We want to add a self-propelled, walk-behind glass-lifting robot to the catalogue. It's for glazing contractors and hire depots, whose crews still carry heavy panes by hand. One person should fetch a pane from a rack or from trestles, drive it across a level site floor at walking pace (about 4 km/h) and set it upright in its frame. It has to lift 400 kg close in, 130 kg at full reach, and carry 200 kg alongside the machine in corridors. I want the middle of an upright pane to reach 2.8 m. With 130 kg it should also reach 1.3 m past the machine's own front, over sills. The fitter needs to turn the pane and nudge it 80 mm sideways to line it up. The smallest pane is 0.9 by 1.0 m.

It travels in goods lifts and on trailers, so keep it under 2.4 m long when parked and under 950 kg. The carrier must pass a 950 mm opening; the lifting frame may come off for that. It works indoors and in the odd shower, charges from a 230 V socket and should place twenty panes on a charge. If the power or one gripping point fails, the pane stays up and the operator hears about it. It must also refuse to reach so far that it tips.

We'll build 150 a year and I'd like parts and labour under €12,000 each. We're a plate and welding shop with two fitters on assembly. I'll pay for one forming tool, no more, and no single job on the line should need a third pair of hands.

**Design reasoning**

## What the pane does to the machine

I size for 415 kg: the 400 kg pane plus packing. That is 4.07 kN. With the boom level and in, the pane hangs 1,632 mm ahead of the boom pivot and 752 mm ahead of the front axle. Its moment on the boom is 4.07 × 1.632 = 6.6 kN m. Fully out, 130 kg hangs at 2,632 mm and gives 3.4 kN m, so the short, heavy case sizes the lift. The long case sizes the slide overlaps and the load limit.

| Choice | Options | Outcome |
|---|---|---|
| Stability | outriggers; legs under the pane; counterweight | Outriggers can't be down while driving loaded. Legs meet the wall below the opening. Counterweight wins |
| Boom | fixed; one 1,000 mm stage; two 500 mm stages | Fixed adds about 0.9 m to the parked length and breaks 2.4 m. One long stage needs 500 mm more tube: ahead, it uses up the 2.4 m; behind, the heel strikes the deck as the boom rises. Two stages win |
| Swing and rotation | powered; by hand with index pins | The pane hangs near its middle, so a hand turns it. By hand saves two drives and serves the cost aim |

## Keeping the tail down

The pane pulls 415 × 0.752 = 312 kg m about the front axle. Six steel slabs weigh about 223 kg and give about 257 kg m. I estimate the surplus at 205 kg m with the pane on, so without the slabs the machine would tip. Four slabs stand behind the column and two fill the space between its sides. The two 29 kg batteries also sit behind the bulkhead.

All the tail's weight reaches the steered wheels through a ring load cell and a thrust bearing on the kingpin. No nut clamps this stack, so the ring reads weight only. The logic board stops outward moves below 0.7 kN with the boom level, rising to 3.2 kN fully up.

The brake must not lift the tail. At 10 N m through 32:1 gears and a tyre of 208 mm radius it gives 1.54 kN, or about 0.12 g on 1,271 kg. The tail lifts at an estimated 0.165 g.

## Two metres of boom in a short machine

Three square hollow sections nest: 120 × 5, 100 × 5 and 80 × 6 mm. Each leaves 5 mm a side, which takes a 3.8 mm acetal pad, a 1 mm shim and 0.2 mm of play. Shims suit the pads to tubes as rolled and take up wear. Fully out, the pads of the first stage are still 282 mm apart, centre to centre.

With the boom in, the inner tube bends most where it leaves the middle one: 4.07 kN × 0.885 m, plus about 0.55 kN m for head and yoke, is 4.15 kN m. On 37 cm³ that is 112 MPa, against 355 for S355. Both telescope cylinders lie outside on the right, where they can be changed without drawing the tubes.

## Axes: asked and given

| Axis | Asked | Given |
|---|---|---|
| Drive | 78 N m (3% rolling drag on 1,271 kg) | 130 N m rated, 400 peak |
| Lift, 50 mm bore | 9.2 kN m, estimate at the load limit | 37.3 kN at 190 bar × at least 0.30 m = 11.2 kN m or more near level; 7.8 kN m fully up, where the lever is 0.21 m. The load asks an estimated 163 bar at most, at any angle |
| Telescopes, 40 mm bore | 7.8 kN, estimate | 10 kN rated, relief at 12.5 |
| Tilt, 63/30 mm | 2.9 kN m | 45.8 kN pull × 85 mm = 3.9 kN m |
| Side shift, 32 mm bore | 2.6 kN, estimate | 3.7 kN |
| Steering, swing, rotation | by hand | steering stops at ±80°, rotation at ±93°; pins lock swing and rotation |

The tilt cylinder works through rockers and links, which turn its 400 mm stroke into 151° of tilt. That keeps the pane upright at every boom angle and lets the cups face straight down over trestles. A 60 bar relief on the downward side protects the yoke if it meets the floor.

The carriage slides on two 30 mm rods. Its 196 mm sleeves and 100 mm travel fit between cheeks 300 mm apart. The upper rod floats in slots, so that the carriage can't bind. The swing pin lock is the hard-worked one: with the arm swung and the head tilted it holds the whole pane, about 16 kN on a 16 mm pin, 80 MPa in shear.

## Holding glass when something fails

Four 388 mm cups seal on about 372 mm. At 75 kPa each holds 8.15 kN. Two pumps, each with its own reservoir, serve diagonal pairs, so one circuit alone holds 16.3 kN square to the pane. On an upright pane, with friction taken as 0.5, one circuit holds 8.15 kN against 4.07. The trade asks each circuit for twice the load, 8.14 kN; 310 mm cups, which seal on 294 mm, would hold only 5.1. Closed up the cups should still fit the smallest pane, which is to be checked on the cup chosen. A 9 V cell sounds the buzzer if the supply or the processor fails. The stop button leaves the vacuum on.

The cups index along square bars. They close up to a field 838 mm wide and 972 mm high.

## What a plate shop can make 150 times

| Pieces | Material | Process and what it asks |
|---|---|---|
| Chassis, column, boom plates, linkage, head | S355; the head's bridge S235 | cut from plate, a few pieces folded, most welded; simple outlines, pin holes finished afterwards |
| Boom and yoke tubes | S355 | sawn hollow sections, drilled in jigs |
| Bushed tubes | S355 | turned; bush seats bored in line after welding |
| Pins | 42CrMo4 | turned and ground, mostly chromed |
| Ballast | S235 | flame cut; 6 mm clearance to the covers |
| Covers | DC01, 2 and 3 mm | laser cut and folded |
| Slide pads | acetal | milled from sheet |
| Hood | ASA | vacuum formed: the one tool |

The hood is the only double-curved piece, so the tool money goes there. Transaxle, wheels, cylinders, power pack, valves, cups, controllers, batteries and tiller head are bought.

## Hoses across a moving boom

The lines to the nose climb inside the column, run forward under the boom, return along its left side and loop round the heel. That loop is the slack for the 1,000 mm of extension. The bundle then passes two guides to the nose, where the tilt lines meet a junction block and the vacuum lines a manifold. The second telescope cylinder has a free loop of its own. Coiled hoses with quick couplings feed the cups.

## Assembly and service

Weld, coat, bore and bush first. Then fit the keel slabs, transaxle, steering, wheels and rear ballast. Most units go in from above, the batteries from the sides. The boom is built on the bench, lowered onto the column and pinned; head, arm and yoke follow, covers and pendant last. The heaviest slabs, about 54 kg each, slide in from the rear off a lift table, and the boom comes in by hoist, so two fitters should suffice. For service the side covers unlatch and unscrew, and the hood comes off with two screws.

## Check against the brief

- 400 kg in, 130 kg out: to be tested. By calculation both hold, but at the end of the tilt's travel by under 2%, before friction.
- 200 kg alongside: to be tested. I estimate it bears a 7.5° cross slope with the boom level or lower. 400 kg may not be carried alongside, and the guard against it is missed. A switch on the swing arm and a pressure sensor on the lift cylinder must stop drive and lift above 200 kg; their places, their leads and the pressure for each boom angle are to be worked out. The model doesn't have this guard, and that holds up its release. With the boom fully down the piston rests on the cylinder's floor and leaves no pressure to read, so there the drive must stay off while the arm is swung.
- Pane centre at 2.8 m: met, 3.14 m with both stages out, so with 130 kg. With the boom in, 400 kg reaches 2.32 m.
- 1.3 m past the front: met, 1.46 m beyond the lashing eyes.
- Sideways 80 mm: met, 100 mm from end to end, which is 50 mm each way from the middle. Turning the pane: met, by hand, 93° each way with a pin lock every 45°. Wound tight the coiled hoses could tear off and drop the pane, so a 24 mm stop, welded into the arm's disc, meets two ears on the yoke's disc there. That the hoses give so far both ways is to be tested.
- Smallest pane: gripping is to be checked, as the cups leave only 14 mm at two of its edges and their outer size is my guess. Beyond gripping it isn't met: the bars stay about 1.25 m long behind it and may foul a small opening. There it needs a second, shorter yoke, which adds to the cost. Its beam, bars, cup settings and price are to be worked out; the model doesn't have it, and that too holds up its release.
- Length 2.4 m: met, about 2.12 m with the tiller upright.
- 950 kg: met, 856 kg.
- 950 mm opening: met, 859 mm over the front tyres, with arm and yoke taken off at the swing pin.
- 4 km/h: met with the boom low, up to 1.38 m/s (5 km/h). With the boom above level, or near the load limit, it creeps at 0.3 m/s.
- 230 V charging: met, on-board charger.
- Twenty panes: to be tested. 20 × (100 s at 85 A + 60 s at 55 A) is 66 Ah of 95, before the vacuum pumps. Lead-acid batteries give less than their nominal charge at such currents, so the sum must be redone with the maker's figure for them; if it falls short, larger batteries are needed.
- Showers: to be tested.
- One person, from rack or trestles into the frame: to be tested, with swing and rotation by hand.
- Pane held, alarm sounded: to be tested, above all the grip on wet glass. One circuit reaches twice the load by only 0.1%, so with less friction than 0.5, or a smaller seal, larger or more cups are needed.
- Refuses to tip: ahead, to be tested on the load ring. Alongside it is missed until the guard above is worked out.
- One forming tool: met. Two fitters: to be tested on the first machine.
- €12,000: not costed. Hand swing and rotation, standard tube, flat plate and one tool serve it. Prices and hours must be added up before release, second yoke and guard included; the hours must also show whether two fitters manage 150 a year.

Trade-offs that stay open: at the end of its downward travel the tilt gives 2.50 kN m and is asked 2.46. The cups' size costs 0.03 of that: they are about 6 kg heavier by their area than 310 mm ones, some 0.5 m out. Those 2.50 are at 190 bar; the relief valve's 230 bar gives 3.0. Friction in linkage and cylinder must be worked out before release, and if it eats up that reserve, the tilt needs a longer lever or a larger cylinder. With 130 kg fully out the brake gives 0.16 g and the tail lifts at about 0.165, so near the load limit the drive only creeps at 0.3 m/s. Should the tail lift there, that speed raises the machine's weight by 5 mm at most, and tipping takes an estimated 11, or 6 down a 4% slope. The gentle brake also stops poorly downhill: with a full load on a 4% slope it is left with about 0.08 g, so the machine is for level floors. A tilt chip on the logic board, whose box is screwed to the bulkhead, holds it to creep speed above 4% and, with a pane on, lets it only back off there, well before 12%, where the brake no longer holds a full load. Onto a trailer it must be winched: the brake holds the empty machine only to about 18%. Whether your customers' trailers have a winch is a question to you, not yet answered.

design.py (build123d, millimetres) builds the pieces and their assembly, and ends with product, the parts list, where each made piece names the folder of its shop programs. Its other words: bodies: what moves as one, the first standing still; joins: how the copies of a body hold; joints: a tree, each at 0 in the pose drawn; stops: copies that meet at the end of a range; loops: pins that close a linkage; rolls: how it runs on the floor; cables: drawn only; order: each copy with the way it comes from, and how far; show: about six seconds of the product at work; along: threaded on before the wire is fixed; carries: the load of its use; yearly: how many are made in a year; spec: the ratings, loads, sizes and flows of such a product; drives: what moves each axis; tools: tool points with their payload. Part 1 of 4:

FILE: design.py
"""Winlet 400 TL glazing robot: walk-behind carrier, two-stage boom, tilting head and a yoke of four vacuum cups."""
import math

from build123d import *


# ---- Wheels and axles: x runs from the front axle to the tail, the left side is -y
TYRE_R, TYRE_W, RIM_R, RIM_DISC = 208, 165, 115, 4
FRONT_TRACK, REAR_TRACK, WHEELBASE = 347, 132, 1070  # tracks: to the middle of a tyre
HUB_D, HUB_SPIGOT, HUB_PCD = 128, 62, 95  # four-stud M12 wheel flange
SADDLE_Y, SADDLE_PITCH, SADDLE_Z, SADDLE_T = 195, 95, 242, 12  # transaxle saddles
MOTOR_RISE = 124

# ---- Chassis
BODY_Y, SIDE_LEAN = 259, 1.5
FLOOR_Z, FLOOR_T, FLOOR_X = 190, 8, 95
FLOOR_TOP = FLOOR_Z + FLOOR_T
RAIL_Y, RAIL_T, RAIL_TOP = 235, 10, 340
BUMPER_X, BUMPER_T, BUMPER_Y, BUMPER_Z, EYE_Y = -243, 12, 250, (130, 275), 200  # so narrow that the lowered cups clear it until the cross bars meet the tyres
BULKHEAD_X, BULKHEAD_T = 698, 15
SPINE_Y, SPINE_T, SPINE_END = 42, 10, 1115
SPINE_OUT = SPINE_Y + SPINE_T
TRAY_Z, TRAY_T, TRAY_END, TRAY_Y = 430, 10, 1225, 252
TRAY_TOP = TRAY_Z + TRAY_T
DECK_Z, DECK_T, DECK_Y, TAIL_X, TAIL_KNEE = 765, 5, 126, 1330, 528
COLUMN_LEAN, COLUMN_DEPTH, WEB_LENGTH = 16, 110, 330
WEB_DOWN = 290  # from the pivot to the middle of both webs; the hoses turn above them
EAR_AHEAD, EAR_DOWN, EAR_HOLES = 85, (128, 246), [(68, 145), (68, 230)]  # ahead of the column's axis, down from the pivot
GUARD_AHEAD, GUARD_DOWN, GUARD_SCREWS = (30, 80), (250, 440), [(42, 262), (42, 412)]
RING_AT, SWITCH_X, SWITCH_PITCH, GLAND_X = (830, 1050), 935, 56, 1000
BALLAST_T, BALLAST_BOLTS = (50, 40), [(-130, 610), (130, 610)]
KEEL_X, KEEL_TOP, KEEL_T, KEEL_Y, KEEL_SCREWS_X = (716, 1030), 675, 35, 18, (760, 860)  # two more slabs between the spines, clear of their welds

# ---- Covers
SHEET, TAIL_T = 2, 3
COVER_KNEE, SHOULDER = 595, [(239, 640), (217, 679), (131, DECK_Z + SHEET)]  # y, z of the outer skin
COVER_X, COVER_LOW, COVER_LIP = 731, 425, 98
BAND_W, BAND_SCREWS_Z = 47, (351, 498)
BAND_X = BULKHEAD_X + BULKHEAD_T / 2
DECK_SCREWS_X, DECK_SCREW_Y = (790, 1050, 1285), 111
LATCH_X, LATCH_Z = (784, 1179), (452, 470)
TAIL_SCREWS = [(1310, 60), (1205, 150)]  # x and half spacing, in the deck and under the tray
HOOD_REAR, HOOD_WALL, HOOD_FAN_Z, HOOD_HOLE = 681, 3, -250, 10
HOOD_LOW, SILL_X, SILL_TOP, SILL_T, LEDGE_T = 255, (190, COVER_X - 2), (276, 318), 3, 15  # the sills begin behind the front tyres
HOOD_SLOT_X, HOOD_SLOT_Y, HOOD_SLOT_R, HOOD_SCREW, HOOD_TAB_Z = 512, (-42, 84), 25, (655, 102), 754
CORDS_X, CORDS_Y, CORDS_Z, CORD_BRACKET_T = (570, 620), 68, 735, 8  # two glands keep the cords off the cylinder and the slot's edge
HOOD_TAPER = 0.6  # the sides draw in toward the front, and clear the tyres by 10
# Sections on a fan: angle, radius of the crest, its half width, radius of the crease, bulge of the shoulder, depth of the sunk middle
HOOD_ROWS = [(-5, 1009, 132, 851, 14, 6), (5, 1011, 132, 861, 13, 8), (15, 1000, 132, 881, 10, 11), (25, 999, 132, 899, 7, 12),
             (35, 1011, 132, 909, 5, 12), (45, 1038, 132, 972, 4, 12), (55, 1059, 132, 1026, 4, 12), (65, 1030, 132, 998, 4, 12)]

# ---- Under the covers
PACK_X, PACK_Y, PACK_PITCH = 190, -20, 96
VALVES_X, VALVES_PITCH = 340, 274
PUMP_X, PUMP_Y, PUMP_PITCH = 355, 196, 150
TANK_X, TANK_Y, TANK_PITCH, TANK_H = 530, 160, 136, 260
CONTROLLER_Y, CONTROLLER_Z, CONTROLLER_PITCH = -150, (550, 370), 140
BOX_AT, BOX_SIZE, BOX_PITCH, LID_H = (148, 500), (230, 130, 32), 252, 21
BOARD_SIZE, BOARD_LIFT, BOARD_T, PLUG_X, BUZZER_AT = (190, 110), 9, 1.6, 76, (-14, 44)
BOARD_SCREWS = [(x, y) for x in (-90, 90) for y in (-50, 0, 50)] + [(20, -17)]
CELL_AT, CELL_HOLES = (28, -37), [(-7.3, -11.2), (6.2, 11.2), (19.6, -11.2)]  # the holder of the alarm's 9 V cell (IEC 6LR61)
BATTERY, BATTERY_AT, STRAP_Y, STRAP_PITCH = (305, 170, 215), (912, 137), 170, 345
GEAR_Z, CONTACTOR_X, FUSE_X, SPINE_WAYS_X = 718, (800, 880), (950, 1020), (755, 915)
WAY_D, BULKHEAD_WAY, EARTH_AT = 50, (100, 678), (1045, 738)

# ---- Steering and tiller
# The kingpin turns and slides freely in two bushes. All of the tail's weight passes from the housing's end through the load ring and
# a thrust bearing to the post's shoulder. No nut clamps this stack: the tiller arm, 1 mm over the housing, only keeps the post in
KINGPIN, HOUSING_D, HOUSING_Z = 40, 60, (422, 779)  # the housing stands proud of tray and deck for its welds
THRUST_BEARING, LOAD_RING_H, PEG, PEG_R, LEAD_AT = (60, 13), 16, (3, 5), 26, (1098, 72)  # ISO 104 bearing 51108
POST_D, POST_LOW, POST_TOP, STEER = 60, 250, 780, 80
POST_SHOULDER = HOUSING_Z[0] - LOAD_RING_H - THRUST_BEARING[1]
STOP_R, FINGER_W = 60, 15
AXLE_D, AXLE_SHOULDER, AXLE_END, FORK_T = 45, 75, 160, 10
WHEEL_BEARING, END_FLOAT = (25, 52, 15), 0.4  # bearing 6205
TILLER_PIVOT, TILLER_LEAN, TILLER_TUBE, TILLER_SPAN = (133, 823), 17, (50, 40, 5), (-20, 260)
ARM_T, ARM_SCREW_Y, ARM_PIN_X, TILLER_LUG_T, TILLER_GAP = 10, 11, 12, 6, 40.6
TILLER_LATCH_S, CATCH_S, CATCH_T, LATCH_DEPTH, LATCH_PULL = (68, 92), 38, 6, 20, 8
TILLER_SCREW_S, TILLER_SCREW_Y, TILLER_FOLD = 238, 27, 90 - TILLER_LEAN  # it folds back until it lies level

# ---- Boom: u runs along it from the pivot toward the heel, v square to it
PIVOT, BOOM_DIP, BOOM_RANGE, BOSS_D = (880, 1190), 22.5, (-31, 55), 60
AXIS_V, STAGE = 110, 500
OUTER, MIDDLE, INNER = (120, 5, -725, 165), (100, 5, -805, 150), (80, 6, -1015, 120)  # side, wall, front, rear
COLLAR_T, COLLAR_LENGTH = 4, 105
DOUBLER_T, DOUBLER_U = 6, (-400, -380, 140)
CAP_SCREW = (153, 30)
BOOM_SENSOR_U, SENSOR_PITCH = 146, 44
PLATE, HEAVY = 12, 15
CHEEK_Y, LUG_Y, FLAG_SCREW, FLAG_T = 54, 40, (49, 13), 6
LIFT_PIN, LIFT_FOOT, RETAINER = (-324, 9), (570, 380), (-170, 12)
# Each pad lies on shims: 1 mm as drawn, none to 2 mm to suit the tubes as rolled and to take up wear; they are set to 0.2 of play a side
PAD_LENGTH, PAD_T, PAD_CORNER, PAD_LEAD, SHIM_T, HEEL_IN = 55, 3.8, 4, 1, 1, 35
WIDE_PAD, NARROW_PAD = 80, 60  # as wide as the tubes' flats, so that the side walls take the load
PAD_IN, OUTER_PITCH, MIDDLE_PITCH = 22, 38, 28  # the three screws on each face of a mouth
FRAME_T, FRAME_RIM, FRAME_PLAY = 3, 8, 0.4  # they clamp a steel frame, whose window takes the pad's drag
SPIGOT_HOLE, SPIGOT_D, SPIGOT_H, SPIGOT_PITCH = 18, 18.08, 5, 32  # pressed into reamed holes
RAM_Y, RAM_V, RAM_BOLT = 97, (122, 25), 38
BRACKET_U, FLANGE_U, NOSE_LUG_U = -560, -755, -950  # rear faces
GUSSET, BELLY_LENGTH = (40, 6), 60
GUIDES = [((-605, 148), (-598, 87), 76), ((-348, 160), (-341, 99), 66.2)]  # two posts, y of their seat
GUIDE_LENGTH, GUIDE_T, GUIDE_SCREWS = 35.5, 4, [(FLANGE_U - HEAVY / 2, v) for v in (97, 133)]
TILT_PIN, ROCKER_PIN, TRUNNION = (-1048, AXIS_V), (-926, AXIS_V), (-603, 306)
NOSE_LOW, NOSE_HEEL = 65, -830
ROCKER, LINK, LINK_Y = 265, 183, 27
TRUNNION_CAP, TRUNNION_PCD, NOSE_TIE = (78, 9, 36), 58, (-657, 240)
POSTS, COVER_Y, DIVERTER = [(-842, 80), (-842, 104)], 119, (-865, 141)
MANIFOLD_U, MANIFOLD_H = -860, 24

# ---- Head: a runs from the tilt pin toward the tail, b up
HEAD_LEAN, TILT_RANGE = 2, (-135, 16)
HEAD_Y, HEAD_FRONT, HEAD_BACK, HEAD_TOP = 150, -139, -69, 388
RODS, LINK_PIN = [(-108, 42), (-108, 345)], (-91, 193)
SLEEVE_D, SLEEVE_LENGTH, SHIFT = 46, 196, 100
ROD_SLOT = (32, 30.2)  # the upper rod finds its place in slots, so that the carriage can't bind
CARRIAGE_A = RODS[0][0] - SLEEVE_D / 2 - PLATE
SHIFT_AT, SHIFT_FOOT_Y, SHIFT_EYE_Y, SHIFT_EYE, SHIFT_GAP, SHIFT_LUG_T = (-174, 44), -158, 83, 28, 29, 12
LUG_LAP = 10  # up to the lower rod's end washer
TIE_B, BRIDGE_T, SENSOR_Y, SENSOR_B = (85, 140), 5, 95, 335
SWING_A, HUB_B, ARM_GAP, ARM_Y, ARM_FRONT = -180, 206, 108, 26, -438
SWING_BOSS_D, SWING_STOPS, WEB_T = 40, (-90, -45, 0, 45, 90), 6
SWING_LOCK_R, TURN_LOCK_R, LOCK_PULL, INDEX_PLAY, WEB_SLOT = 112, 78, 14, 0.4, (-148, -22, 60, 20)
SWING_PLUNGER, TURN_PLUNGER = (16, 24, 27), (10, 16, 19)  # pin, fine thread, across flats
SECTOR_RIM = 22
DISC_D, YOKE_DISC_D, YOKE_DISC_T, THRUST, HUB_TUBE = 170, 182, 10, 2, (52, 100)
TURN_END, TURN_STOP = 93, (24, 106, 27)  # the yoke's turn each way; the stop's diameter, its place below the hub and its length
STUB_HEAD = (46, 6)
YOKE_A = ARM_FRONT - PLATE - THRUST - YOKE_DISC_T - 25
BEAM, BEAM_SLEEVE, BAR, BAR_SLEEVE = (50, 4, 1120), (60, 4, 70), (45, 3, 590), (55, 4, 120)  # side, wall, length
SLEEVE_PLAY, BAR_Y, CUP_Z, KNOB_IN, KNOB_BOSS = 1, 425, 460, 18, (18, 12)
DOG, DOG_HOLE, BEAM_PITCH, SETTINGS = (7, 5), 7.5, 100, 3  # the knobs' points enter rows of index holes
BEAM_STOP_IN, BAR_STOP_IN = 30, 16
CUP_D, CUP_GAP, CUP_BOLTS, HOLDER_T = 388, 32, (100, 80), 8
CUP_POST, CUP_POST_HEAD = 16, (22, 4)

# ---- Pins and bushes: wrapped bushes to ISO 3547
BUSH_OD = {25: 28, 30: 34, 35: 39, 40: 44}
PIN_PLAY, WELD_PLAY, RING_GRIP, WASHER = 0.05, 0.4, 0.016, (44, 5)

# ---- Cylinders: bore, outside, rod, stroke, length of the barrel
LIFT_RAM, TELE_RAM, TILT_RAM, SHIFT_RAM = (50, 60, 30, 440, 515), (40, 50, 25, STAGE, 655), (63, 73, 30, 400, 480), (32, 40, 18, SHIFT, 160)
RAM_CAP, PISTON = 15, 30
LIFT_NECK, LIFT_CLOSED, TILT_BEHIND, TILT_CLOSED, TELE_AHEAD, TELE_NECK = 40, 650, 385, 210, 150, 45

# ---- Pendant
PENDANT, PENDANT_WALL, PENDANT_CAP = (44, 130, 170), 2.5, 12
PENDANT_AT, PENDANT_LEAN = (785, 850), 30
PENDANT_Y, PENDANT_HOLDER_T = 265, 5  # so far out that the stop button stays 100 from the lowered boom (ISO 13854)
PENDANT_BOARD, PENDANT_BOARD_X = (124, 169), -14
PENDANT_PLUGS = {"cord": (-38, -43), "stop": (-42, 20), "keys": (30, 66)}
HOLDER_Z, HANG_Z, HANG_Y, HANG_NECK = (5, 75), 55, (-35, 10), 6  # two studs drop into open slots
HOLDER_SCREWS = [(25, 15), (25, 45)]  # on the column, along the pendant
PLUG_AT = (488, 274, 575)  # the charger's plug hangs at the hood's right side


# ---- Places
def sin(degrees):
    return math.sin(math.radians(degrees))


def cos(degrees):
    return math.cos(math.radians(degrees))


def tan(degrees):
    return math.tan(math.radians(degrees))


def point(frame, x, y, z):
    """A point of a frame, in the product's coordinates."""
    return (frame * Pos(x, y, z)).position


def aim(at, way):
    """A place whose z points that way."""
    return Plane(at, z_dir=way).location


def beside(side, inner, thickness):
    """For a plate drawn in x and z that stands from y = inner outward, on that side."""
    return Pos(0, side * inner + (thickness if side > 0 else 0), 0) * Rot(90, 0, 0)


def across(x):
    """For a plate drawn in y and z that begins at x."""
    return Pos(x, 0, 0) * Plane.YZ.location


def outward(at, y):
    """At (x, z) and y, with z pointing away from the middle plane."""
    return Pos(at[0], y, at[1]) * Rot(-90 if y > 0 else 90, 0, 0)


def toward(a, b):
    """At a, with z toward b and y as the product's."""
    return Plane(a, x_dir=Vector(0, 1, 0).cross(b - a), z_dir=b - a).location


def skin_y(z):
    """Half the body's width on its leaning sides."""
    return BODY_Y - (z - HOOD_LOW) * tan(SIDE_LEAN)


def knee(a, b, from_a, from_b):
    """Where two bars from a and b meet, on the upper rear side."""
    span = (b - a).length
    run = (from_a**2 - from_b**2 + span**2) / (2 * span)
    way = (b - a).normalized()
    return a + way * run + Vector(0, 1, 0).cross(way) * math.sqrt(from_a**2 - run**2)


SIDES = (-1, 1)
X, Y, Z = Vector(1, 0, 0), Vector(0, 1, 0), Vector(0, 0, 1)
FLIP = Rot(180, 0, 0)
COVER_FACETS = [(skin_y(COVER_KNEE), COVER_KNEE), *SHOULDER]
COLUMN = Pos(PIVOT[0], 0, PIVOT[1]) * Rot(0, COLUMN_LEAN, 0)
BOOM = Pos(PIVOT[0], 0, PIVOT[1]) * Rot(0, -BOOM_DIP, 0)
TUBES = BOOM * Pos(0, 0, AXIS_V) * Plane.YZ.location  # z along the boom, x across it
HEAD = Pos(point(BOOM, TILT_PIN[0], 0, TILT_PIN[1])) * Rot(0, HEAD_LEAN, 0)
SWING = HEAD * Pos(SWING_A, 0, HUB_B)
YOKE = HEAD * Pos(YOKE_A, 0, HUB_B)
STEERING = Pos(WHEELBASE, 0, 0)
TILLER = STEERING * Pos(TILLER_PIVOT[0], 0, TILLER_PIVOT[1]) * Rot(0, TILLER_LEAN, 0)
HANDSET = Pos(PENDANT_AT[0], PENDANT_Y, PENDANT_AT[1]) * Rot(0, -PENDANT_LEAN, 0)
LIFT_LOW, LIFT_HIGH = Vector(LIFT_FOOT[0], 0, LIFT_FOOT[1]), point(BOOM, LIFT_PIN[0], 0, LIFT_PIN[1])
ROCKER_LOW, LINK_LOW = point(BOOM, ROCKER_PIN[0], 0, ROCKER_PIN[1]), point(HEAD, LINK_PIN[0], 0, LINK_PIN[1])
KNEE, TILT_MOUNT = knee(ROCKER_LOW, LINK_LOW, ROCKER, LINK), point(BOOM, TRUNNION[0], 0, TRUNNION[1])
LIFT_OUT, TILT_OUT = (LIFT_HIGH - LIFT_LOW).length - LIFT_CLOSED, (KNEE - TILT_MOUNT).length - TILT_CLOSED
LIFT, TILT = toward(LIFT_LOW, LIFT_HIGH), toward(TILT_MOUNT, KNEE)
ROCKERS, LINKS = toward(ROCKER_LOW, KNEE), toward(LINK_LOW, KNEE)

# ---- Features that many pieces share
PITCH = {3: 0.5, 4: 0.7, 5: 0.8, 6: 1, 8: 1.25, 10: 1.5, 12: 1.75, 16: 2, 20: 2.5}  # ISO 261 coarse
FINE = {16: 1.5, 24: 2}  # of glands and plungers
CLEAR = {3: 3.4, 4: 4.5, 5: 5.5, 6: 6.6, 8: 9, 10: 11, 12: 13.5, 16: 17.5, 20: 22}  # ISO 273
CLINCH = {4: (5.4, 7.9, 2), 5: (6.4, 8.7, 2), 6: (8.7, 11, 4)}  # self-clinching nuts: hole, body, height
LOW = (Align.CENTER, Align.CENTER, Align.MIN)
HIGH = (Align.CENTER, Align.CENTER, Align.MAX)


def outline(*corners):
    """A sketch through corners (x, y), or (x, y, radius) where they are rounded."""
    with BuildSketch(mode=Mode.PRIVATE) as sketch:
        points = [c[:2] for c in corners]
        turning = sum(a[0] * b[1] - a[1] * b[0] for a, b in zip(points, points[1:] + points[:1]))
        Polygon(*(points if turning > 0 else points[::-1]), align=None)
        for x, y, radius in (c for c in corners if len(c) == 3):
            fillet(sketch.vertices().sort_by_distance((x, y, 0))[0], radius)
    return sketch.sketch


def wrapped(*circles):
    """A sketch drawn tight round circles (x, y, radius), anticlockwise; 0 is a corner, a negative radius a hollow."""
    runs = []
    for (x0, y0, r0), (x1, y1, r1) in zip(circles, circles[1:] + circles[:1]):
        angle = math.atan2(y1 - y0, x1 - x0) - math.acos((r0 - r1) / math.hypot(x1 - x0, y1 - y0))
        normal = Vector(math.cos(angle), math.sin(angle))
        runs.append((Vector(x0, y0) + normal * r0, Vector(x1, y1) + normal * r1))
    with BuildSketch(mode=Mode.PRIVATE) as sketch:
        with BuildLine():
            for (a, b), (c, _) in zip(runs, runs[1:] + runs[:1]):
                Line(a, b)
                if (c - b).length > 1e-6:
                    TangentArc(b, c, tangent=b - a)
        make_face()
    return sketch.sketch


def mirrored(half):
    """The corners of a whole outline from those of its right half."""
    return [*half, *[(-c[0], *c[1:]) for c in half[::-1]]]


def inset(points, depth):
    """An open line moved to its left by depth."""
    points = [Vector(*p) for p in points]
    normals = [Z.cross(b - a).normalized() for a, b in zip(points, points[1:])]
    moved = [p + (a + b) * (depth / (1 + a.dot(b))) for p, a, b in zip(points, normals[:1] + normals, normals + normals[-1:])]
    return [(p.X, p.Y) for p in moved]


def folded(points, thickness, radius):
    """The section of a folded sheet, which lies to the left of the line through points; radius is inside each bend."""
    back = inset(points, thickness)
    left = [(b[0] - a[0]) * (c[1] - b[1]) > (b[1] - a[1]) * (c[0] - b[0]) for a, b, c in zip(points, points[1:], points[2:])]
    face = [(*p, radius + thickness * turn) for p, turn in zip(points[1:], left)]
    behind = [(*p, radius + thickness * (not turn)) for p, turn in zip(back[1:], left)]
    return outline(points[0], *face, points[-1], back[-1], *behind[::-1], back[0])


def holes(d, *places):
    """Round holes in the sketch that is being drawn."""
    with Locations(*places):
        Circle(d / 2, mode=Mode.SUBTRACT)


def drill(d, depth, *places):
    """Holes along -z of each place, in the part that is being built."""
    with Locations(*places):
        Cylinder(d / 2, depth, align=HIGH, mode=Mode.SUBTRACT)


def tap(d, depth, *places):
    """Blind tapped holes along -z of each place: the thread, four pitches of core hole and the drill's point."""
    core, end = (d - PITCH[d]) / 2, depth + 4 * PITCH[d]
    tool = spun((0, 0), (d / 2, 0), (d / 2, -depth), (core, -depth), (core, -end), (0, -end - core / tan(59)))
    with Locations(*places):
        add(tool, mode=Mode.SUBTRACT)


def spun(*corners):
    """A body of revolution about z through corners (r, z) or (r, z, radius)."""
    with BuildPart(mode=Mode.PRIVATE) as body:
        with BuildSketch(Plane.XZ):
            add(outline(*corners))
        revolve(axis=Axis.Z)
    return body.part


def rod(d, a, b, mode=Mode.ADD):
    """A round bar from a to b, in the part that is being built."""
    a, b = Vector(a), Vector(b)
    with Locations(aim(a, b - a)):
        Cylinder(d / 2, (b - a).length, align=LOW, mode=mode)


def block(x, y, z, radius=0, mode=Mode.ADD):
    """A block between limits, its upright edges rounded, in the part that is being built."""
    corners = [(x[0], y[0]), (x[1], y[0]), (x[1], y[1]), (x[0], y[1])]
    base = outline(*[(*c, radius) if radius else c for c in corners])
    extrude(Pos(0, 0, z[0]) * base, z[1] - z[0], dir=Z, mode=mode)


def hollow_section(w, h, wall):
    """Cold-formed hollow section to EN 10219: corners of twice the wall."""
    with BuildSketch(mode=Mode.PRIVATE) as sketch:
        RectangleRounded(w, h, 2 * wall)
        RectangleRounded(w - 2 * wall, h - 2 * wall, wall, mode=Mode.SUBTRACT)
    return sketch.sketch


def pair(x, y):
    return [(x, -y), (x, y)]


def corners_of(w, h):
    return [(i * w / 2, j * h / 2) for i in SIDES for j in SIDES]


def body_section(depth, low):
    """The right half of the body's section, depth inside the covers' skin, from z = low up to the shoulder's top."""
    return inset([(skin_y(low), low), *COVER_FACETS, (0, DECK_Z + SHEET)], depth)[:-1]


def under_deck(half, top):
    """The same, cut off level at z = top."""
    (y0, z0), (y1, z1) = half[-2:]
    return [*half[:-1], (y0 + (y1 - y0) * (top - z0) / (z1 - z0), top)]


# ======== Chassis weldment
def make_rail():  # its rear end rises to the tray, which takes its thrust
    with BuildPart() as rail:
        with BuildSketch():
            add(outline((BUMPER_X, FLOOR_Z), (-35, FLOOR_Z), (-35, SADDLE_Z - 2, 20), (35, SADDLE_Z - 2, 20), (35, FLOOR_Z), (BULKHEAD_X, FLOOR_Z),
                        (BULKHEAD_X, TRAY_TOP), (600, TRAY_TOP, 60), (440, RAIL_TOP, 60), (-90, RAIL_TOP, 40), (-160, 250, 20), (BUMPER_X, 250)))
        extrude(amount=RAIL_T)
    return rail.part


def make_ledge():  # carries the hood's rim
    with BuildPart() as ledge:
        with BuildSketch():
            add(outline((SILL_X[0], FLOOR_Z), (BULKHEAD_X, FLOOR_Z), (BULKHEAD_X, HOOD_LOW - 0.2), (SILL_X[0], HOOD_LOW - 0.2)))
        extrude(amount=LEDGE_T)
    return ledge.part


def make_sill():  # the hood's level rim stands behind it
    (front, rear), (low, high) = SILL_X, SILL_TOP
    with BuildPart() as sill:
        with BuildSketch():
            add(outline((front, FLOOR_Z), (rear, FLOOR_Z, 6), (rear, high), (HOOD_REAR, high), (front, low)))
        extrude(amount=SILL_T)
    return sill.part


def make_bumper():
    with BuildPart() as bumper:
        with BuildSketch():
            add(outline(*mirrored([(BUMPER_Y, BUMPER_Z[0], 15), (BUMPER_Y, BUMPER_Z[1], 15)])))
        extrude(amount=BUMPER_T)
    return bumper.part


def make_lashing_eye():
    with BuildPart() as eye:
        with BuildSketch():
            add(outline((0, -42), (0, 42), (-38, 42, 22), (-38, -42, 22)))
            with Locations((-17, 0)):
                SlotOverall(58, 16, rotation=90, mode=Mode.SUBTRACT)
        extrude(amount=RAIL_T)
    return eye.part


def make_rear_lug():
    with BuildPart() as lug:
        with BuildSketch():
            add(outline((0, 5), (34, 5, 6), (34, 48, 6), (46, 56, 6), (46, 74, 6), (32, 82, 6), (0, 82)))
            holes(11, (30, 65))
        extrude(amount=RAIL_T)
    return lug.part


def make_saddle_plate():
    with BuildPart() as plate:
        with BuildSketch():
            add(outline((-75, RAIL_Y - SADDLE_Y), (-75, -30, 10), (75, -30, 10), (75, RAIL_Y - SADDLE_Y)))
            holes(12, *[(s * SADDLE_PITCH / 2, 0) for s in SIDES])
        extrude(amount=SADDLE_T)
    return plate.part


PACK_SCREWS = [(PACK_X + s * PACK_PITCH / 2, PACK_Y) for s in SIDES] + pair(VALVES_X, VALVES_PITCH / 2)
VACUUM_SCREWS = [p for s in SIDES for p in pair(PUMP_X + s * PUMP_PITCH / 2, PUMP_Y) + pair(TANK_X + s * TANK_PITCH / 2, TANK_Y)]


def make_floor():
    with BuildPart() as floor:
        with BuildSketch():
            add(outline(*pair(FLOOR_X, RAIL_Y), *pair(BULKHEAD_X, RAIL_Y)[::-1]))
            holes(8, *PACK_SCREWS)
            holes(6, *VACUUM_SCREWS)
            holes(18, (440, 0))  # drain
        extrude(amount=FLOOR_T)
    return floor.part


WALL_SCREWS = [(CONTROLLER_Y, z + s * CONTROLLER_PITCH / 2) for z in CONTROLLER_Z for s in SIDES] + [(BOX_AT[0], BOX_AT[1] + s * BOX_PITCH / 2) for s in SIDES]
BAND_SCREWS = [outward((BAND_X, z), s * skin_y(z)) * Rot(s * SIDE_LEAN, 0, 0) for s in SIDES for z in BAND_SCREWS_Z]


def make_bulkhead():
    step, slot = SILL_TOP[1], SPINE_OUT + WELD_PLAY / 2
    side = under_deck(body_section(SHEET, step + 1), DECK_Z - DECK_T)
    with BuildPart() as bulkhead:
        with BuildSketch():
            add(outline(*mirrored([(RAIL_Y + RAIL_T, FLOOR_Z), (RAIL_Y + RAIL_T, side[0][1]), side[0], *[(*c, 8) for c in side[1:-1]], side[-1], (slot, DECK_Z - DECK_T), (slot, TRAY_TOP)])))
            holes(WAY_D, *[(s * BULKHEAD_WAY[0], BULKHEAD_WAY[1]) for s in SIDES])
            holes(6, *WALL_SCREWS)
        extrude(amount=BULKHEAD_T)
        tap(6, 14, *[across(BULKHEAD_X).inverse() * place * Pos(0, 0, -SHEET) for place in BAND_SCREWS])
    return bulkhead.part


def column(ahead, down):
    """A point of the column's side: so far ahead of its axis, so far down from the pivot."""
    p = point(COLUMN, -ahead, 0, -down)
    return p.X, p.Z


def column_edge(ahead, z):
    """Where an edge of the column passes that height."""
    return PIVOT[0] - (PIVOT[1] - z) * tan(COLUMN_LEAN) - ahead / cos(COLUMN_LEAN), z


HOLDER_HOLES = [(p.X, p.Z) for p in (point(HANDSET, x, 0, z) for x, z in HOLDER_SCREWS)]


def make_spine():
    """Side of the column; below the deck it carries the lift cylinder and the steering."""
    half, top = COLUMN_DEPTH / 2, DECK_Z - DECK_T
    with BuildPart() as spine:
        with BuildSketch():
            add(outline((500, FLOOR_TOP), (BULKHEAD_X, FLOOR_TOP), (BULKHEAD_X, TRAY_TOP), (SPINE_END, TRAY_TOP), (SPINE_END, top), column_edge(-half, top),
                        column(-half, 80), column(half, 80), (*column(half, EAR_DOWN[0] - 8), 8), *[(*column(EAR_AHEAD, down), 10) for down in EAR_DOWN],
                        (*column(half, EAR_DOWN[1] + 8), 8), (*column_edge(half, 520), 60), (500, 420, 40)))
            add(wrapped((*PIVOT, 44), (*column(half, 80), 0), (*column(-half, 80), 0)))
            add(outline((770, 500, 30), (990, 500, 30), (990, 650, 30), (770, 650, 30)), mode=Mode.SUBTRACT)
            holes(BOSS_D + WELD_PLAY, PIVOT)
            holes(30, LIFT_FOOT)
            holes(WAY_D, *[(x, GEAR_Z) for x in SPINE_WAYS_X])
            holes(CLEAR[12], RING_AT, *[column(*p) for p in EAR_HOLES])
            holes(CLEAR[6], *[column(*p) for p in GUARD_SCREWS])
            holes(6, EARTH_AT, *HOLDER_HOLES, *[(x, GEAR_Z) for x in CONTACTOR_X + FUSE_X])
        extrude(amount=SPINE_T)
    return spine.part


def make_column_web():
    with BuildPart() as web:
        with BuildSketch():
            Rectangle(2 * SPINE_Y, WEB_LENGTH)
        extrude(amount=6)
    return web.part


def make_hose_guard():
    y, (back, front) = SPINE_Y - 0.1, GUARD_AHEAD
    with BuildPart() as guard:
        with BuildSketch(Plane.XY.offset(-GUARD_DOWN[1])):
            add(folded([(-back, y), (-front, y), (-front, -y), (-back, -y)], SHEET, 2))
        extrude(amount=GUARD_DOWN[1] - GUARD_DOWN[0])
        drill(CLINCH[6][0], SHEET, *[outward((-ahead, -down), s * y) for s in SIDES for ahead, down in GUARD_SCREWS])
    return guard.part


def bushed_tube(outside, length, pin, seat):
    """A tube with a seat for a bush at each end, bored in line and reamed after welding; its middle is on the origin."""
    r, bore, end, seat = outside / 2, BUSH_OD[pin] / 2, length / 2, seat + 1
    half = [(bore - 1, end - seat - 1 / tan(59)), (bore, end - seat), (bore, end - 0.5), (bore + 0.5, end), (r - 1, end), (r, end - 1)]
    with BuildPart() as tube:
        add(spun(*half, *[(x, -z) for x, z in half[::-1]]))
    return tube.part


def make_pivot_boss():
    return bushed_tube(BOSS_D, 2 * CHEEK_Y - 1, 35, 30)


STOP_ANGLE = STEER + math.degrees(math.asin((FINGER_W / 2 + 8) / STOP_R))
STOP_SCREWS = pair(WHEELBASE - STOP_R * cos(STOP_ANGLE), STOP_R * sin(STOP_ANGLE))
KEEL_SCREWS = [p for x in KEEL_SCREWS_X for p in pair(x, KEEL_Y)]
STRAP_SCREWS = [p for s in SIDES for p in pair(BATTERY_AT[0] + s * STRAP_PITCH / 2, STRAP_Y)]


def make_tray():
    with BuildPart() as tray:
        with BuildSketch():
            add(outline(*pair(BULKHEAD_X + BULKHEAD_T, TRAY_Y), *[(*c, 6) for c in pair(TRAY_END, TRAY_Y)[::-1]]))
            holes(HOUSING_D + WELD_PLAY, (WHEELBASE, 0))
            holes(10, *STOP_SCREWS)
            holes(16, LEAD_AT)
            holes(CLEAR[12], *KEEL_SCREWS)
            holes(6, *STRAP_SCREWS)
            holes(5, *pair(*TAIL_SCREWS[1]))
        extrude(amount=TRAY_T)
    return tray.part


def make_steering_housing():
    length, r, depth = HOUSING_Z[1] - HOUSING_Z[0], PEG[0] / 2 + 0.1, PEG[1] + 1
    with BuildPart() as housing:
        add(bushed_tube(HOUSING_D, length, KINGPIN, 30))
        with Locations(*[Pos(*p, -length / 2) for p in pair(0, PEG_R)]):  # for the load ring's pegs
            add(spun((0, 0), (r, 0), (r, depth), (0, depth + r / tan(59))), mode=Mode.SUBTRACT)
    return housing.part


def make_ballast_wall():
    with BuildPart() as wall:
        with BuildSketch():
            add(outline(*mirrored([(200, TRAY_TOP), (200, 660, 20), (100, DECK_Z - DECK_T)])))
            holes(CLEAR[16], *BALLAST_BOLTS)
        extrude(amount=SPINE_T)
    return wall.part


def make_deck():
    slot, rear = SPINE_OUT + WELD_PLAY / 2, column_edge(-COLUMN_DEPTH / 2, DECK_Z)[0] + 1
    with BuildPart() as deck:
        with BuildSketch():
            add(outline(*pair(rear, slot), (BULKHEAD_X, slot), (BULKHEAD_X, DECK_Y), (TAIL_X, DECK_Y, 3), (TAIL_X, -DECK_Y, 3), (BULKHEAD_X, -DECK_Y), (BULKHEAD_X, -slot)))
            holes(HOUSING_D + WELD_PLAY, (WHEELBASE, 0))
            holes(37, (SWITCH_X, 0))
            holes(5, *pair(SWITCH_X, SWITCH_PITCH / 2))
            holes(16, (GLAND_X, 0))
            holes(CLEAR[5], *pair(*TAIL_SCREWS[0]))
            holes(5, *[p for x in DECK_SCREWS_X for p in pair(x, DECK_SCREW_Y)])
        extrude(amount=DECK_T)
    return deck.part


def make_hood_tab():
    reach = BULKHEAD_X - HOOD_SCREW[0]
    with BuildPart() as tab:
        with BuildSketch():
            add(wrapped((0, 0, 14), (reach, -18, 0), (reach, 18, 0)))
            holes(6, (0, 0))
        extrude(amount=6)
    return tab.part


def make_cord_bracket():
    with BuildPart() as bracket:
        with BuildSketch():
            add(wrapped((CORDS_X[0], 0, 14), (BULKHEAD_X, -14, 0), (BULKHEAD_X, 14, 0)))
            holes(16, *[(x, 0) for x in CORDS_X])
        extrude(amount=CORD_BRACKET_T)
    return bracket.part


def ballast(low, thickness):
    side = under_deck(body_section(SHEET + 6, low), DECK_Z - 20)
    with BuildPart() as slab:
        with BuildSketch():
            add(outline(*mirrored([(y, max(z, low) if k else low, 10) for k, (y, z) in enumerate(side)])))
            holes(CLEAR[16], *BALLAST_BOLTS)
        extrude(amount=thickness)
    return slab.part


def make_deep_ballast():
    return ballast(TRAY_TOP, BALLAST_T[0])


BALLAST_X = [SPINE_END + SPINE_T + k * BALLAST_T[0] for k in range(4)]
BALLAST_END = BALLAST_X[3] + BALLAST_T[1]


def over_tail(x):
    """The height at which a slab that ends at x clears the tail's slope."""
    return TAIL_KNEE - (TAIL_X - x) + 8


def make_tail_ballast():
    return ballast(over_tail(BALLAST_X[3]), BALLAST_T[0])


def make_end_ballast():
    return ballast(over_tail(BALLAST_END), BALLAST_T[1])


def make_keel_ballast():
    (front, rear), half = KEEL_X, KEEL_T / 2
    with BuildPart() as slab:
        with BuildSketch():
            add(outline((front, TRAY_TOP, 10), (rear, TRAY_TOP, 10), (rear, KEEL_TOP, 10), (front + 30, KEEL_TOP, 10), (front, KEEL_TOP - 75, 10)))
        extrude(amount=2 * half)
        tap(12, 24, *[aim((x, TRAY_TOP, half), -Y) for x in KEEL_SCREWS_X])
    return slab.part


# ======== Covers
def hood_body(*depths):
    """The hood's wall between two depths under its skin, or with one depth all that lies inside."""
    with BuildPart(mode=Mode.PRIVATE) as body:
        for angle, crest, crest_y, crease, bulge, sunk in HOOD_ROWS:
            ray = Vector(-sin(angle), 0, cos(angle))
            foot, fold = [(skin_y(HOOD_FAN_Z + r * ray.Z) + r * ray.X * tan(HOOD_TAPER), r) for r in (400, crease)]
            a, b = inset([fold, (crest_y, crest)], -bulge)
            skin = mirrored([foot, fold, ((a[0] + b[0]) / 2, (a[1] + b[1]) / 2), (crest_y, crest), (92, crest), (62, crest - sunk)])
            with BuildSketch(Plane((HOOD_REAR, 0, HOOD_FAN_Z), x_dir=-Y, z_dir=ray.cross(Y))):
                with BuildLine():
                    ends = []
                    for depth in depths:
                        line, radii = inset(skin, depth), [18 - depth, 150 - depth, 30 - depth, 40 - depth, 40 + depth]
                        FilletPolyline(line, radius=radii + radii[::-1])
                        ends.append((line[0], line[-1]))
                    for start, end in zip(*ends) if len(ends) > 1 else ends:
                        Line(start, end)
                make_face()
        loft()
    return body.part


def make_hood():
    with BuildPart() as hood:
        add(hood_body(0, HOOD_WALL))
        block((-300, HOOD_REAR), (-300, 300), (HOOD_LOW, 900), mode=Mode.INTERSECT)
        block((HOOD_SLOT_X, HOOD_REAR + 40), HOOD_SLOT_Y, (690, 800), HOOD_SLOT_R, Mode.SUBTRACT)
        drill(HOOD_HOLE, 60, *[Pos(*p, 800) for p in pair(*HOOD_SCREW)])
    return hood.part


def cover_section(side, low, lip):
    line = [(side * y, z) for y, z in [(skin_y(low), low), *COVER_FACETS, (lip, DECK_Z + SHEET)]]
    return folded(line[::side], SHEET, 3)


def on_cover(side, x, z):
    return outward((x, z), side * skin_y(z)) * Rot(side * SIDE_LEAN, 0, 0)


def side_cover(side):
    with BuildPart() as cover:
        with BuildSketch(Plane.YZ.offset(COVER_X)):
            add(cover_section(side, COVER_LOW, COVER_LIP))
        extrude(amount=TAIL_X - COVER_X)
        with BuildSketch(on_cover(side, TAIL_X, COVER_LOW)):
            rise = TAIL_KNEE - COVER_LOW
            add(outline((5, side * 5), (5, -side * (rise + 5)), (-rise - 5, side * 5)))
        extrude(amount=5, both=True, mode=Mode.SUBTRACT)
        drill(CLEAR[5] + 1, 4, *[Pos(x, side * DECK_SCREW_Y, DECK_Z + 3) for x in DECK_SCREWS_X])
        drill(CLINCH[4][0], 4, *[on_cover(side, x, z) * Pos(0, 0, 1) for x in LATCH_X for z in LATCH_Z])
    return cover.part


def make_left_cover():
    return side_cover(-1)


def make_right_cover():
    return side_cover(1)


def make_band():
    with BuildPart() as band:
        with BuildSketch(Plane.YZ):
            add(cover_section(1, SILL_TOP[1] + 1, SPINE_OUT + 8))
        extrude(amount=BAND_W / 2, both=True)
        drill(CLEAR[6], 4, *[on_cover(1, 0, z) * Pos(0, 0, 1) for z in BAND_SCREWS_Z])
    return band.part


def make_tail():
    top, low = DECK_Z - DECK_T, TRAY_Z - TAIL_T
    side = under_deck(body_section(SHEET + 1, TAIL_KNEE + 10), top - 12)
    with BuildPart() as tail:
        with BuildSketch(Plane.XZ):
            add(folded([(TAIL_SCREWS[1][0] - 14, low), (TAIL_X - TAIL_KNEE + low, low), (TAIL_X, TAIL_KNEE), (TAIL_X, top), (TAIL_SCREWS[0][0] - 12, top)], TAIL_T, 3))
        extrude(amount=BODY_Y, both=True)
        with BuildSketch(Plane.YZ):
            add(outline(*mirrored([(side[0][0], low - 1), *side, (side[-1][0] - 14, top - 12), (side[-1][0] - 14, top + 1)])))
        extrude(amount=TAIL_X + 1, mode=Mode.INTERSECT)
        drill(CLINCH[5][0], 5, *[Pos(*p, top + 1) for p in pair(*TAIL_SCREWS[0])])
        drill(CLEAR[5] + 1, 5, *[Pos(*p, TRAY_Z + 1) for p in pair(*TAIL_SCREWS[1])])
    return tail.part


def make_battery_stop():
    with BuildPart() as stop:
        with BuildSketch():
            Rectangle(240, 16)
        extrude(amount=6)
    return stop.part


def make_battery_strap():
    end, wall, top = STRAP_PITCH / 2 + 10, BATTERY[0] / 2 + 2, BATTERY[2]
    with BuildPart() as strap:
        with BuildSketch(Plane.XZ):
            add(folded([(-end, 0), (-wall, 0), (-wall, top), (wall, top), (wall, 0), (end, 0)], SHEET, 2))
        extrude(amount=15, both=True)
        drill(CLEAR[6], 4, *[Pos(s * STRAP_PITCH / 2, 0, 3) for s in SIDES])
    return strap.part


# ======== Steering
def make_steering_shaft():
    r, post, shoulder, top = (KINGPIN - PIN_PLAY) / 2, POST_D / 2, POST_SHOULDER - POST_LOW, POST_TOP - POST_LOW
    with BuildPart() as shaft:
        add(spun((0, 0), (post - 1, 0), (post, 1), (post, shoulder - 1), (post - 1, shoulder), (r, shoulder), (r, top - 1), (r - 1, top), (0, top)))
        tap(8, 18, *[Pos(*p, top) for p in pair(0, ARM_SCREW_Y)])
        with Locations(*[(s * ARM_PIN_X, 0, top) for s in SIDES]):  # the spring pins carry the steering torque
            add(spun((0, 0), (3, 0), (3, -11), (0, -11 - 3 / tan(59))), mode=Mode.SUBTRACT)
    return shaft.part


def make_stop_finger():  # it rises past the load ring to the two screws under the tray
    post, root, top = POST_D / 2, POST_SHOULDER - 8, TRAY_Z - 3
    with BuildPart() as finger:
        with BuildSketch():
            add(outline((-post, root - 50), (-post, root), (-post - 10, root, 4), (-post - 10, top, 3), (-STOP_R - 12, top, 3), (-STOP_R - 12, root - 20, 20), (-post - 12, root - 50, 10)))
        extrude(amount=FINGER_W)
    return finger.part


def make_fork_plate():
    with BuildPart() as plate:
        with BuildSketch():
            add(wrapped((0, 0, 40), (14, 115, 8), (-14, 115, 8)))
            holes(AXLE_D + WELD_PLAY, (0, 0))
        extrude(amount=FORK_T)
    return plate.part


def make_rear_axle():
    r, seat = AXLE_D / 2, WHEEL_BEARING[0] / 2
    half = [(r, AXLE_SHOULDER - 8), (seat + 3, AXLE_SHOULDER - 1), (seat + 3, AXLE_SHOULDER), (seat, AXLE_SHOULDER), (seat, AXLE_END - 1), (seat - 1, AXLE_END), (0, AXLE_END)]
    with BuildPart() as axle:
        add(spun(*half, *[(x, -z) for x, z in half[::-1]]))
        tap(10, 20, Pos(0, 0, AXLE_END), FLIP * Pos(0, 0, AXLE_END))
    return axle.part


HUB_FACE, HUB_LENGTH = REAR_TRACK - RIM_DISC - AXLE_SHOULDER, AXLE_END - AXLE_SHOULDER + 8
OUTER_BEARING = AXLE_END - AXLE_SHOULDER - WHEEL_BEARING[2] - END_FLOAT
STUDS = [(HUB_PCD / 2 * cos(a), HUB_PCD / 2 * sin(a)) for a in (35, 125, 215, 305)]


def make_rear_hub():
    seat, width, r = (WHEEL_BEARING[1] - RING_GRIP) / 2, WHEEL_BEARING[2], HUB_SPIGOT / 2 - 0.1
    with BuildPart() as hub:
        add(spun((seat + 0.5, 0), (r + 3, 0), (r + 4, 1), (r + 4, HUB_FACE - 14), (HUB_D / 2 - 1, HUB_FACE - 14), (HUB_D / 2, HUB_FACE - 13), (HUB_D / 2, HUB_FACE - 1), (HUB_D / 2 - 1, HUB_FACE),
                 (r, HUB_FACE), (r, HUB_LENGTH - 1), (r - 1, HUB_LENGTH), (seat + 0.5, HUB_LENGTH), (seat, HUB_LENGTH - 0.5), (seat, OUTER_BEARING), (seat - 3, OUTER_BEARING), (seat - 3, width), (seat, width), (seat, 0.5)))
        drill(12, 16, *[Pos(*p, HUB_FACE + 1) for p in STUDS])
    return hub.part


def plain_ring(outside, bore, length, edge=0.5):
    with BuildPart() as ring:
        add(spun((bore / 2, 0), (outside / 2 - edge, 0), (outside / 2, edge), (outside / 2, length - edge), (outside / 2 - edge, length), (bore / 2, length)))
    return ring.part


def make_axle_washer():
    return plain_ring(32, CLEAR[10], 4)


def make_tiller_arm():
    with BuildPart() as arm:
        with BuildSketch():
            add(wrapped((0, 0, 32), (158, -24, 10), (158, 24, 10)))
            holes(CLEAR[8], *pair(0, ARM_SCREW_Y))
            holes(6, *[(s * ARM_PIN_X, 0) for s in SIDES])
        extrude(amount=ARM_T)
    return arm.part


def make_tiller_lug():
    x, low = TILLER_PIVOT[0], POST_TOP + ARM_T
    with BuildPart() as lug:
        with BuildSketch():
            add(outline((50, low), (x + 22, low), (x + 22, low + 56, 12), (x - 30, low + 98, 10)))
            holes(10.2, TILLER_PIVOT)
        extrude(amount=TILLER_LUG_T)
    return lug.part


def make_tiller_catch():
    with BuildPart() as catch:
        with BuildSketch():
            Rectangle(LATCH_DEPTH, TILLER_GAP)
            holes(10.6, (0, 0))
        extrude(amount=CATCH_T)
    return catch.part


def make_tiller_rest():  # the folded tiller lies on it
    with BuildPart() as rest:
        with BuildSketch():
            Rectangle(12, 48)
        extrude(amount=TILLER_PIVOT[1] - TILLER_TUBE[0] / 2 - POST_TOP - ARM_T)
    return rest.part


def make_tiller_tube():
    w, h, wall = TILLER_TUBE
    with BuildPart() as tube:
        extrude(Pos(0, 0, TILLER_SPAN[0]) * hollow_section(w, h, wall), TILLER_SPAN[1] - TILLER_SPAN[0])
        drill(10.2, h, outward((0, 0), h / 2))
        drill(5, wall, *[aim((-w / 2, 0, s), -X) for s in TILLER_LATCH_S])
        drill(5, wall, *[outward((0, TILLER_SCREW_S), s * h / 2) for s in SIDES])
    return tube.part


# ======== Boom
def on_faces(radius, u, offsets=(0,), turns=(0, 90, 180, 270)):
    """Places on the four faces of a boom tube, z outward and x along it: right, top, left, bottom."""
    return [Rot(0, 0, turn) * Pos(radius, offset, u) * Rot(0, 90, 0) for turn in turns for offset in offsets]


def pad_screws(radius, front, pitch):
    return on_faces(radius, front + PAD_IN, (-pitch, 0, pitch))


def spigot_holes(side, rear):
    return [place for s in SIDES for place in on_faces(side / 2, rear - HEEL_IN + s * SPIGOT_PITCH / 2)]


def cap_screws(radius):
    return on_faces(radius, CAP_SCREW[0], (-CAP_SCREW[1], CAP_SCREW[1]), (0, 180))


def boom_tube(side, wall, front, rear):
    with BuildPart(mode=Mode.PRIVATE) as tube:
        extrude(Pos(0, 0, front) * hollow_section(side, side, wall), rear - front)
    return tube.part


def make_outer_tube():
    side, wall, front, _ = OUTER
    with BuildPart() as tube:
        add(boom_tube(*OUTER))
        drill(CLEAR[6], wall, *pad_screws(side / 2, front, OUTER_PITCH))
        drill(5, wall, *cap_screws(side / 2), *on_faces(side / 2, BOOM_SENSOR_U, (-SENSOR_PITCH / 2, SENSOR_PITCH / 2), (270,)))
    return tube.part


def make_middle_tube():
    side, wall, front, rear = MIDDLE
    with BuildPart() as tube:
        add(boom_tube(*MIDDLE))
        drill(CLEAR[5], wall, *pad_screws(side / 2, front, MIDDLE_PITCH))
        drill(SPIGOT_HOLE, wall, *spigot_holes(side, rear))
    return tube.part


def make_inner_tube():
    side, wall, _, rear = INNER
    with BuildPart() as tube:
        add(boom_tube(*INNER))
        drill(SPIGOT_HOLE, wall, *spigot_holes(side, rear))
        drill(36, wall, *on_faces(side / 2, ROCKER_PIN[0], turns=(0, 180)))
        drill(6, wall, *on_faces(side / 2, MANIFOLD_U, (-20, 20), (270,)))
    return tube.part


def make_collar():
    """One of two folded halves, which are clamped on the tube as it is, welded at the open corners and then drilled with it."""
    half, front = OUTER[0] / 2, OUTER[2]
    with BuildPart() as collar:
        with BuildSketch(Plane.XY.offset(front)):
            add(folded([(-half, 6 - half), (-half, half), (half - 6, half)], COLLAR_T, 8))
        extrude(amount=COLLAR_LENGTH)
        drill(CLEAR[6], COLLAR_T, *pad_screws(half + COLLAR_T, front, OUTER_PITCH))
    return collar.part


def make_doubler():
    y, low, high = (OUTER[0] + WELD_PLAY) / 2, AXIS_V - OUTER[0] / 2, AXIS_V + OUTER[0] / 2
    toe, brow, rear = DOUBLER_U
    with BuildPart() as doubler:
        with BuildSketch(Plane.YZ.offset(toe)):
            add(folded([(-y, low), (-y, high), (y, high), (y, low)], DOUBLER_T, 10))
        extrude(amount=rear - toe)
        with BuildSketch(Plane.XZ):
            add(outline((toe - 1, low), (toe, low), (brow, high - 14), (brow, high + 10), (toe - 1, high + 10)))
        extrude(amount=y + 10, both=True, mode=Mode.SUBTRACT)
        drill(6, DOUBLER_T + 2, *[outward(p, -y - DOUBLER_T - 1) for p in GUIDES[1][:2]])
    return doubler.part


def make_heel_cap():
    y, rear = OUTER[0] / 2, OUTER[3] + 2
    with BuildPart() as cap:
        with BuildSketch(Plane.XZ):
            add(folded([(-y, DOUBLER_U[2] + 4), (-y, rear), (y, rear), (y, DOUBLER_U[2] + 4)], SHEET, 2))
        extrude(amount=y - 2, both=True)
        drill(CLEAR[5], SHEET, *cap_screws(y + SHEET))
    return cap.part


def make_boom_cheek():
    top = AXIS_V - OUTER[0] / 2
    with BuildPart() as cheek:
        with BuildSketch():
            add(wrapped((-72, top, 0), (-52, 8, 16), (0, 0, 42), (DOUBLER_U[2] - 10, 18, 10), (DOUBLER_U[2], top, 0)))
            holes(35, (0, 0))
            holes(8, FLAG_SCREW)
        extrude(amount=PLATE)
    return cheek.part


def make_lift_lug():
    top = AXIS_V - OUTER[0] / 2
    with BuildPart() as lug:
        with BuildSketch():
            add(wrapped((LIFT_PIN[0] - 55, top, 0), (*LIFT_PIN, 36), (*RETAINER, 24), (-105, top, 0)))
            holes(30, LIFT_PIN)
            holes(CLEAR[10], RETAINER)
        extrude(amount=PLATE)
    return lug.part


def make_hose_retainer():
    return plain_ring(18, CLEAR[10], 2 * LUG_Y)


def ram_seat(v):
    """Open seat and two tapped holes for a telescope cylinder's flange, in the sketch that is being drawn."""
    with Locations((RAM_Y + 30, v)):
        SlotCenterToCenter(60, TELE_RAM[1] + 1, mode=Mode.SUBTRACT)
    holes(10, *[(RAM_Y, v + s * RAM_BOLT) for s in SIDES])


def make_ram_bracket():
    v = RAM_V[0]
    with BuildPart() as bracket:
        with BuildSketch():
            add(outline((OUTER[0] / 2, v - 52), (RAM_Y + 20, v - 52, 8), (RAM_Y + 20, v + 52, 8), (OUTER[0] / 2, v + 52)))
            ram_seat(v)
        extrude(amount=HEAVY)
    return bracket.part


def make_ram_gusset():
    with BuildPart() as gusset:
        with BuildSketch():
            add(outline((0, 0), (0, GUSSET[0]), (-8, GUSSET[0]), (-GUSSET[0], 8), (-GUSSET[0], 0)))
        extrude(amount=GUSSET[1])
    return gusset.part

def make_middle_flange():
    left, top, low = -GUIDES[0][2] + 6, AXIS_V + 64, AXIS_V - 64
    with BuildPart() as flange:
        with BuildSketch():
            add(outline((left, low, 8), (35, low, 10), (62, RAM_V[1] - 52, 10), (RAM_Y + 20, RAM_V[1] - 52, 8), (RAM_Y + 20, RAM_V[0] + 22, 20), (62, top, 20), (left, top, 8)))
            with Locations((0, AXIS_V)):
                RectangleRounded(MIDDLE[0] + WELD_PLAY, MIDDLE[0] + WELD_PLAY, 2 * MIDDLE[1], mode=Mode.SUBTRACT)
            holes(CLEAR[16], (RAM_Y, RAM_V[0]))
            ram_seat(RAM_V[1])
        extrude(amount=HEAVY)
        tap(6, 10, *[aim((left, v, HEAVY / 2), -X) for _, v in GUIDE_SCREWS])
    return flange.part


def make_guide_arm():
    upper, lower, _ = GUIDES[0]
    with BuildPart() as arm:
        with BuildSketch():
            add(wrapped((FLANGE_U - HEAVY, 85, 0), (*lower, 12), (*upper, 12), (FLANGE_U - HEAVY, 145, 0)))
            holes(6, upper, lower)
            holes(CLEAR[6], *GUIDE_SCREWS)
        extrude(amount=6)
    return arm.part


def make_guide_plate():
    upper, lower, _ = GUIDES[0]
    ends = (0, 0), (lower[0] - upper[0], lower[1] - upper[1])
    with BuildPart() as plate:
        with BuildSketch():
            add(wrapped((*ends[0], 13), (*ends[1], 10)))
            holes(CLEAR[6], *ends)
        extrude(amount=GUIDE_T)
    return plate.part


def make_guide_post():
    return plain_ring(16, CLEAR[6], GUIDE_LENGTH)


WINDOW_IN = FRAME_RIM + PAD_LENGTH / 2  # from the screws to the pad's middle


def pad_frame(width, screw, pitch):  # its origin is the middle screw, and +x points out of the mouth
    half, front, rear = width / 2 + FRAME_RIM, PAD_IN - 2, -2 * WINDOW_IN
    with BuildPart() as frame:
        with BuildSketch():
            add(outline(*[(*c, PAD_CORNER) for c in pair(front, half) + pair(rear, half)[::-1]]))
            with Locations((-WINDOW_IN, 0)):
                RectangleRounded(PAD_LENGTH + FRAME_PLAY, width + FRAME_PLAY, PAD_CORNER, mode=Mode.SUBTRACT)
            holes(screw, *[(0, k * pitch) for k in (-1, 0, 1)])
        extrude(amount=FRAME_T)
    return frame.part


def make_outer_frame():
    return pad_frame(WIDE_PAD, 6, OUTER_PITCH)


def make_middle_frame():
    return pad_frame(NARROW_PAD, 5, MIDDLE_PITCH)


SPIGOTS = [(s * SPIGOT_PITCH / 2, 0) for s in SIDES]


def shim(width):
    with BuildPart() as sheet:
        with BuildSketch():
            RectangleRounded(PAD_LENGTH, width, PAD_CORNER)
            holes(SPIGOT_HOLE + 0.5, *SPIGOTS)
        extrude(amount=SHIM_T)
    return sheet.part


def make_wide_shim():
    return shim(WIDE_PAD)


def make_narrow_shim():
    return shim(NARROW_PAD)


def plain_pad(width):  # its back lies on z = 0, and its sliding face has a lead-in all round
    with BuildPart() as pad:
        with BuildSketch():
            RectangleRounded(PAD_LENGTH, width, PAD_CORNER)
        extrude(amount=-PAD_T)
        chamfer(pad.edges().group_by(Axis.Z)[0], PAD_LEAD)
    return pad.part


def make_outer_pad():
    return plain_pad(WIDE_PAD)


def make_middle_pad():
    return plain_pad(NARROW_PAD)


def heel_pad(width):
    with BuildPart() as pad:
        add(plain_pad(width))
        with Locations(*SPIGOTS):
            Cylinder(SPIGOT_D / 2, SPIGOT_H, align=LOW)
        chamfer(pad.edges().group_by(Axis.Z)[-1], PAD_LEAD / 2)
    return pad.part


def make_middle_heel_pad():
    return heel_pad(WIDE_PAD)


def make_inner_heel_pad():
    return heel_pad(NARROW_PAD)


TRUNNION_SCREWS = [(TRUNNION_PCD / 2 * cos(a - BOOM_DIP), TRUNNION_PCD / 2 * sin(a - BOOM_DIP)) for a in range(60, 360, 60)]


def make_nose_plate():
    u, v = TRUNNION
    with BuildPart() as plate:
        with BuildSketch():
            add(wrapped((*TILT_PIN, AXIS_V - NOSE_LOW), (NOSE_HEEL - 5, NOSE_LOW + 5, 5), (NOSE_HEEL + 30, 172, -30), (*NOSE_TIE, 16), (u, v, 46), (u - 58, v + 6, 40), (TILT_PIN[0] + 10, 175, 32)))
            holes(SLEEVE_D + WELD_PLAY, TILT_PIN)
            holes(BUSH_OD[30], ROCKER_PIN)
            holes(CLEAR[10], NOSE_TIE)
            holes(TRUNNION_CAP[2] + 0.2, TRUNNION)
            with Locations(Pos(u, v) * Rot(0, 0, -BOOM_DIP)):
                Rectangle(70, 26, align=(Align.MIN, Align.CENTER), mode=Mode.SUBTRACT)
            holes(8, *[(u + x, v + y) for x, y in TRUNNION_SCREWS])
        extrude(amount=PLATE)
    return plate.part


def make_trunnion_cap():
    d, t, spigot = TRUNNION_CAP
    bore = BUSH_OD[25] / 2
    with BuildPart() as cap:
        add(spun((bore, 1 - PLATE), (spigot / 2 - 0.5, 1 - PLATE), (spigot / 2, 1.5 - PLATE), (spigot / 2, 0), (d / 2, 0), (d / 2, t - 1), (d / 2 - 1, t), (bore + 0.5, t), (bore, t - 0.5)))
        drill(CLEAR[8], t, *[Pos(*p, t) for p in TRUNNION_SCREWS])
    return cap.part


def make_cross_tube():
    return bushed_tube(SLEEVE_D, 2 * HEAD_Y - 1, 30, 30)


def make_nose_lug():
    y = INNER[0] / 2 + PLATE
    with BuildPart() as lug:
        with BuildSketch():
            add(wrapped((-y, NOSE_LOW, 0), (-y + 10, NOSE_LOW - 12, 10), (RAM_Y, RAM_V[1], 25), (y + 20, NOSE_LOW, 0)))
            holes(CLEAR[16], (RAM_Y, RAM_V[1]))
        extrude(amount=HEAVY)
    return lug.part


def make_belly_plate():  # backs the nose lug against the second cylinder's thrust
    y = INNER[0] / 2 + PLATE
    with BuildPart() as plate:
        with BuildSketch():
            add(outline((0, -y), (BELLY_LENGTH, -y), (BELLY_LENGTH, y, 10), (12, y + 30, 6), (0, y + 30)))
        extrude(amount=PLATE)
    return plate.part


POST_LENGTH = COVER_Y - INNER[0] / 2 - PLATE


def make_cover_post():
    with BuildPart() as post:
        add(spun((0, 0), (6, 0), (7, 1), (7, POST_LENGTH - 0.5), (6.5, POST_LENGTH), (0, POST_LENGTH)))
        tap(6, 14, Pos(0, 0, POST_LENGTH))
    return post.part
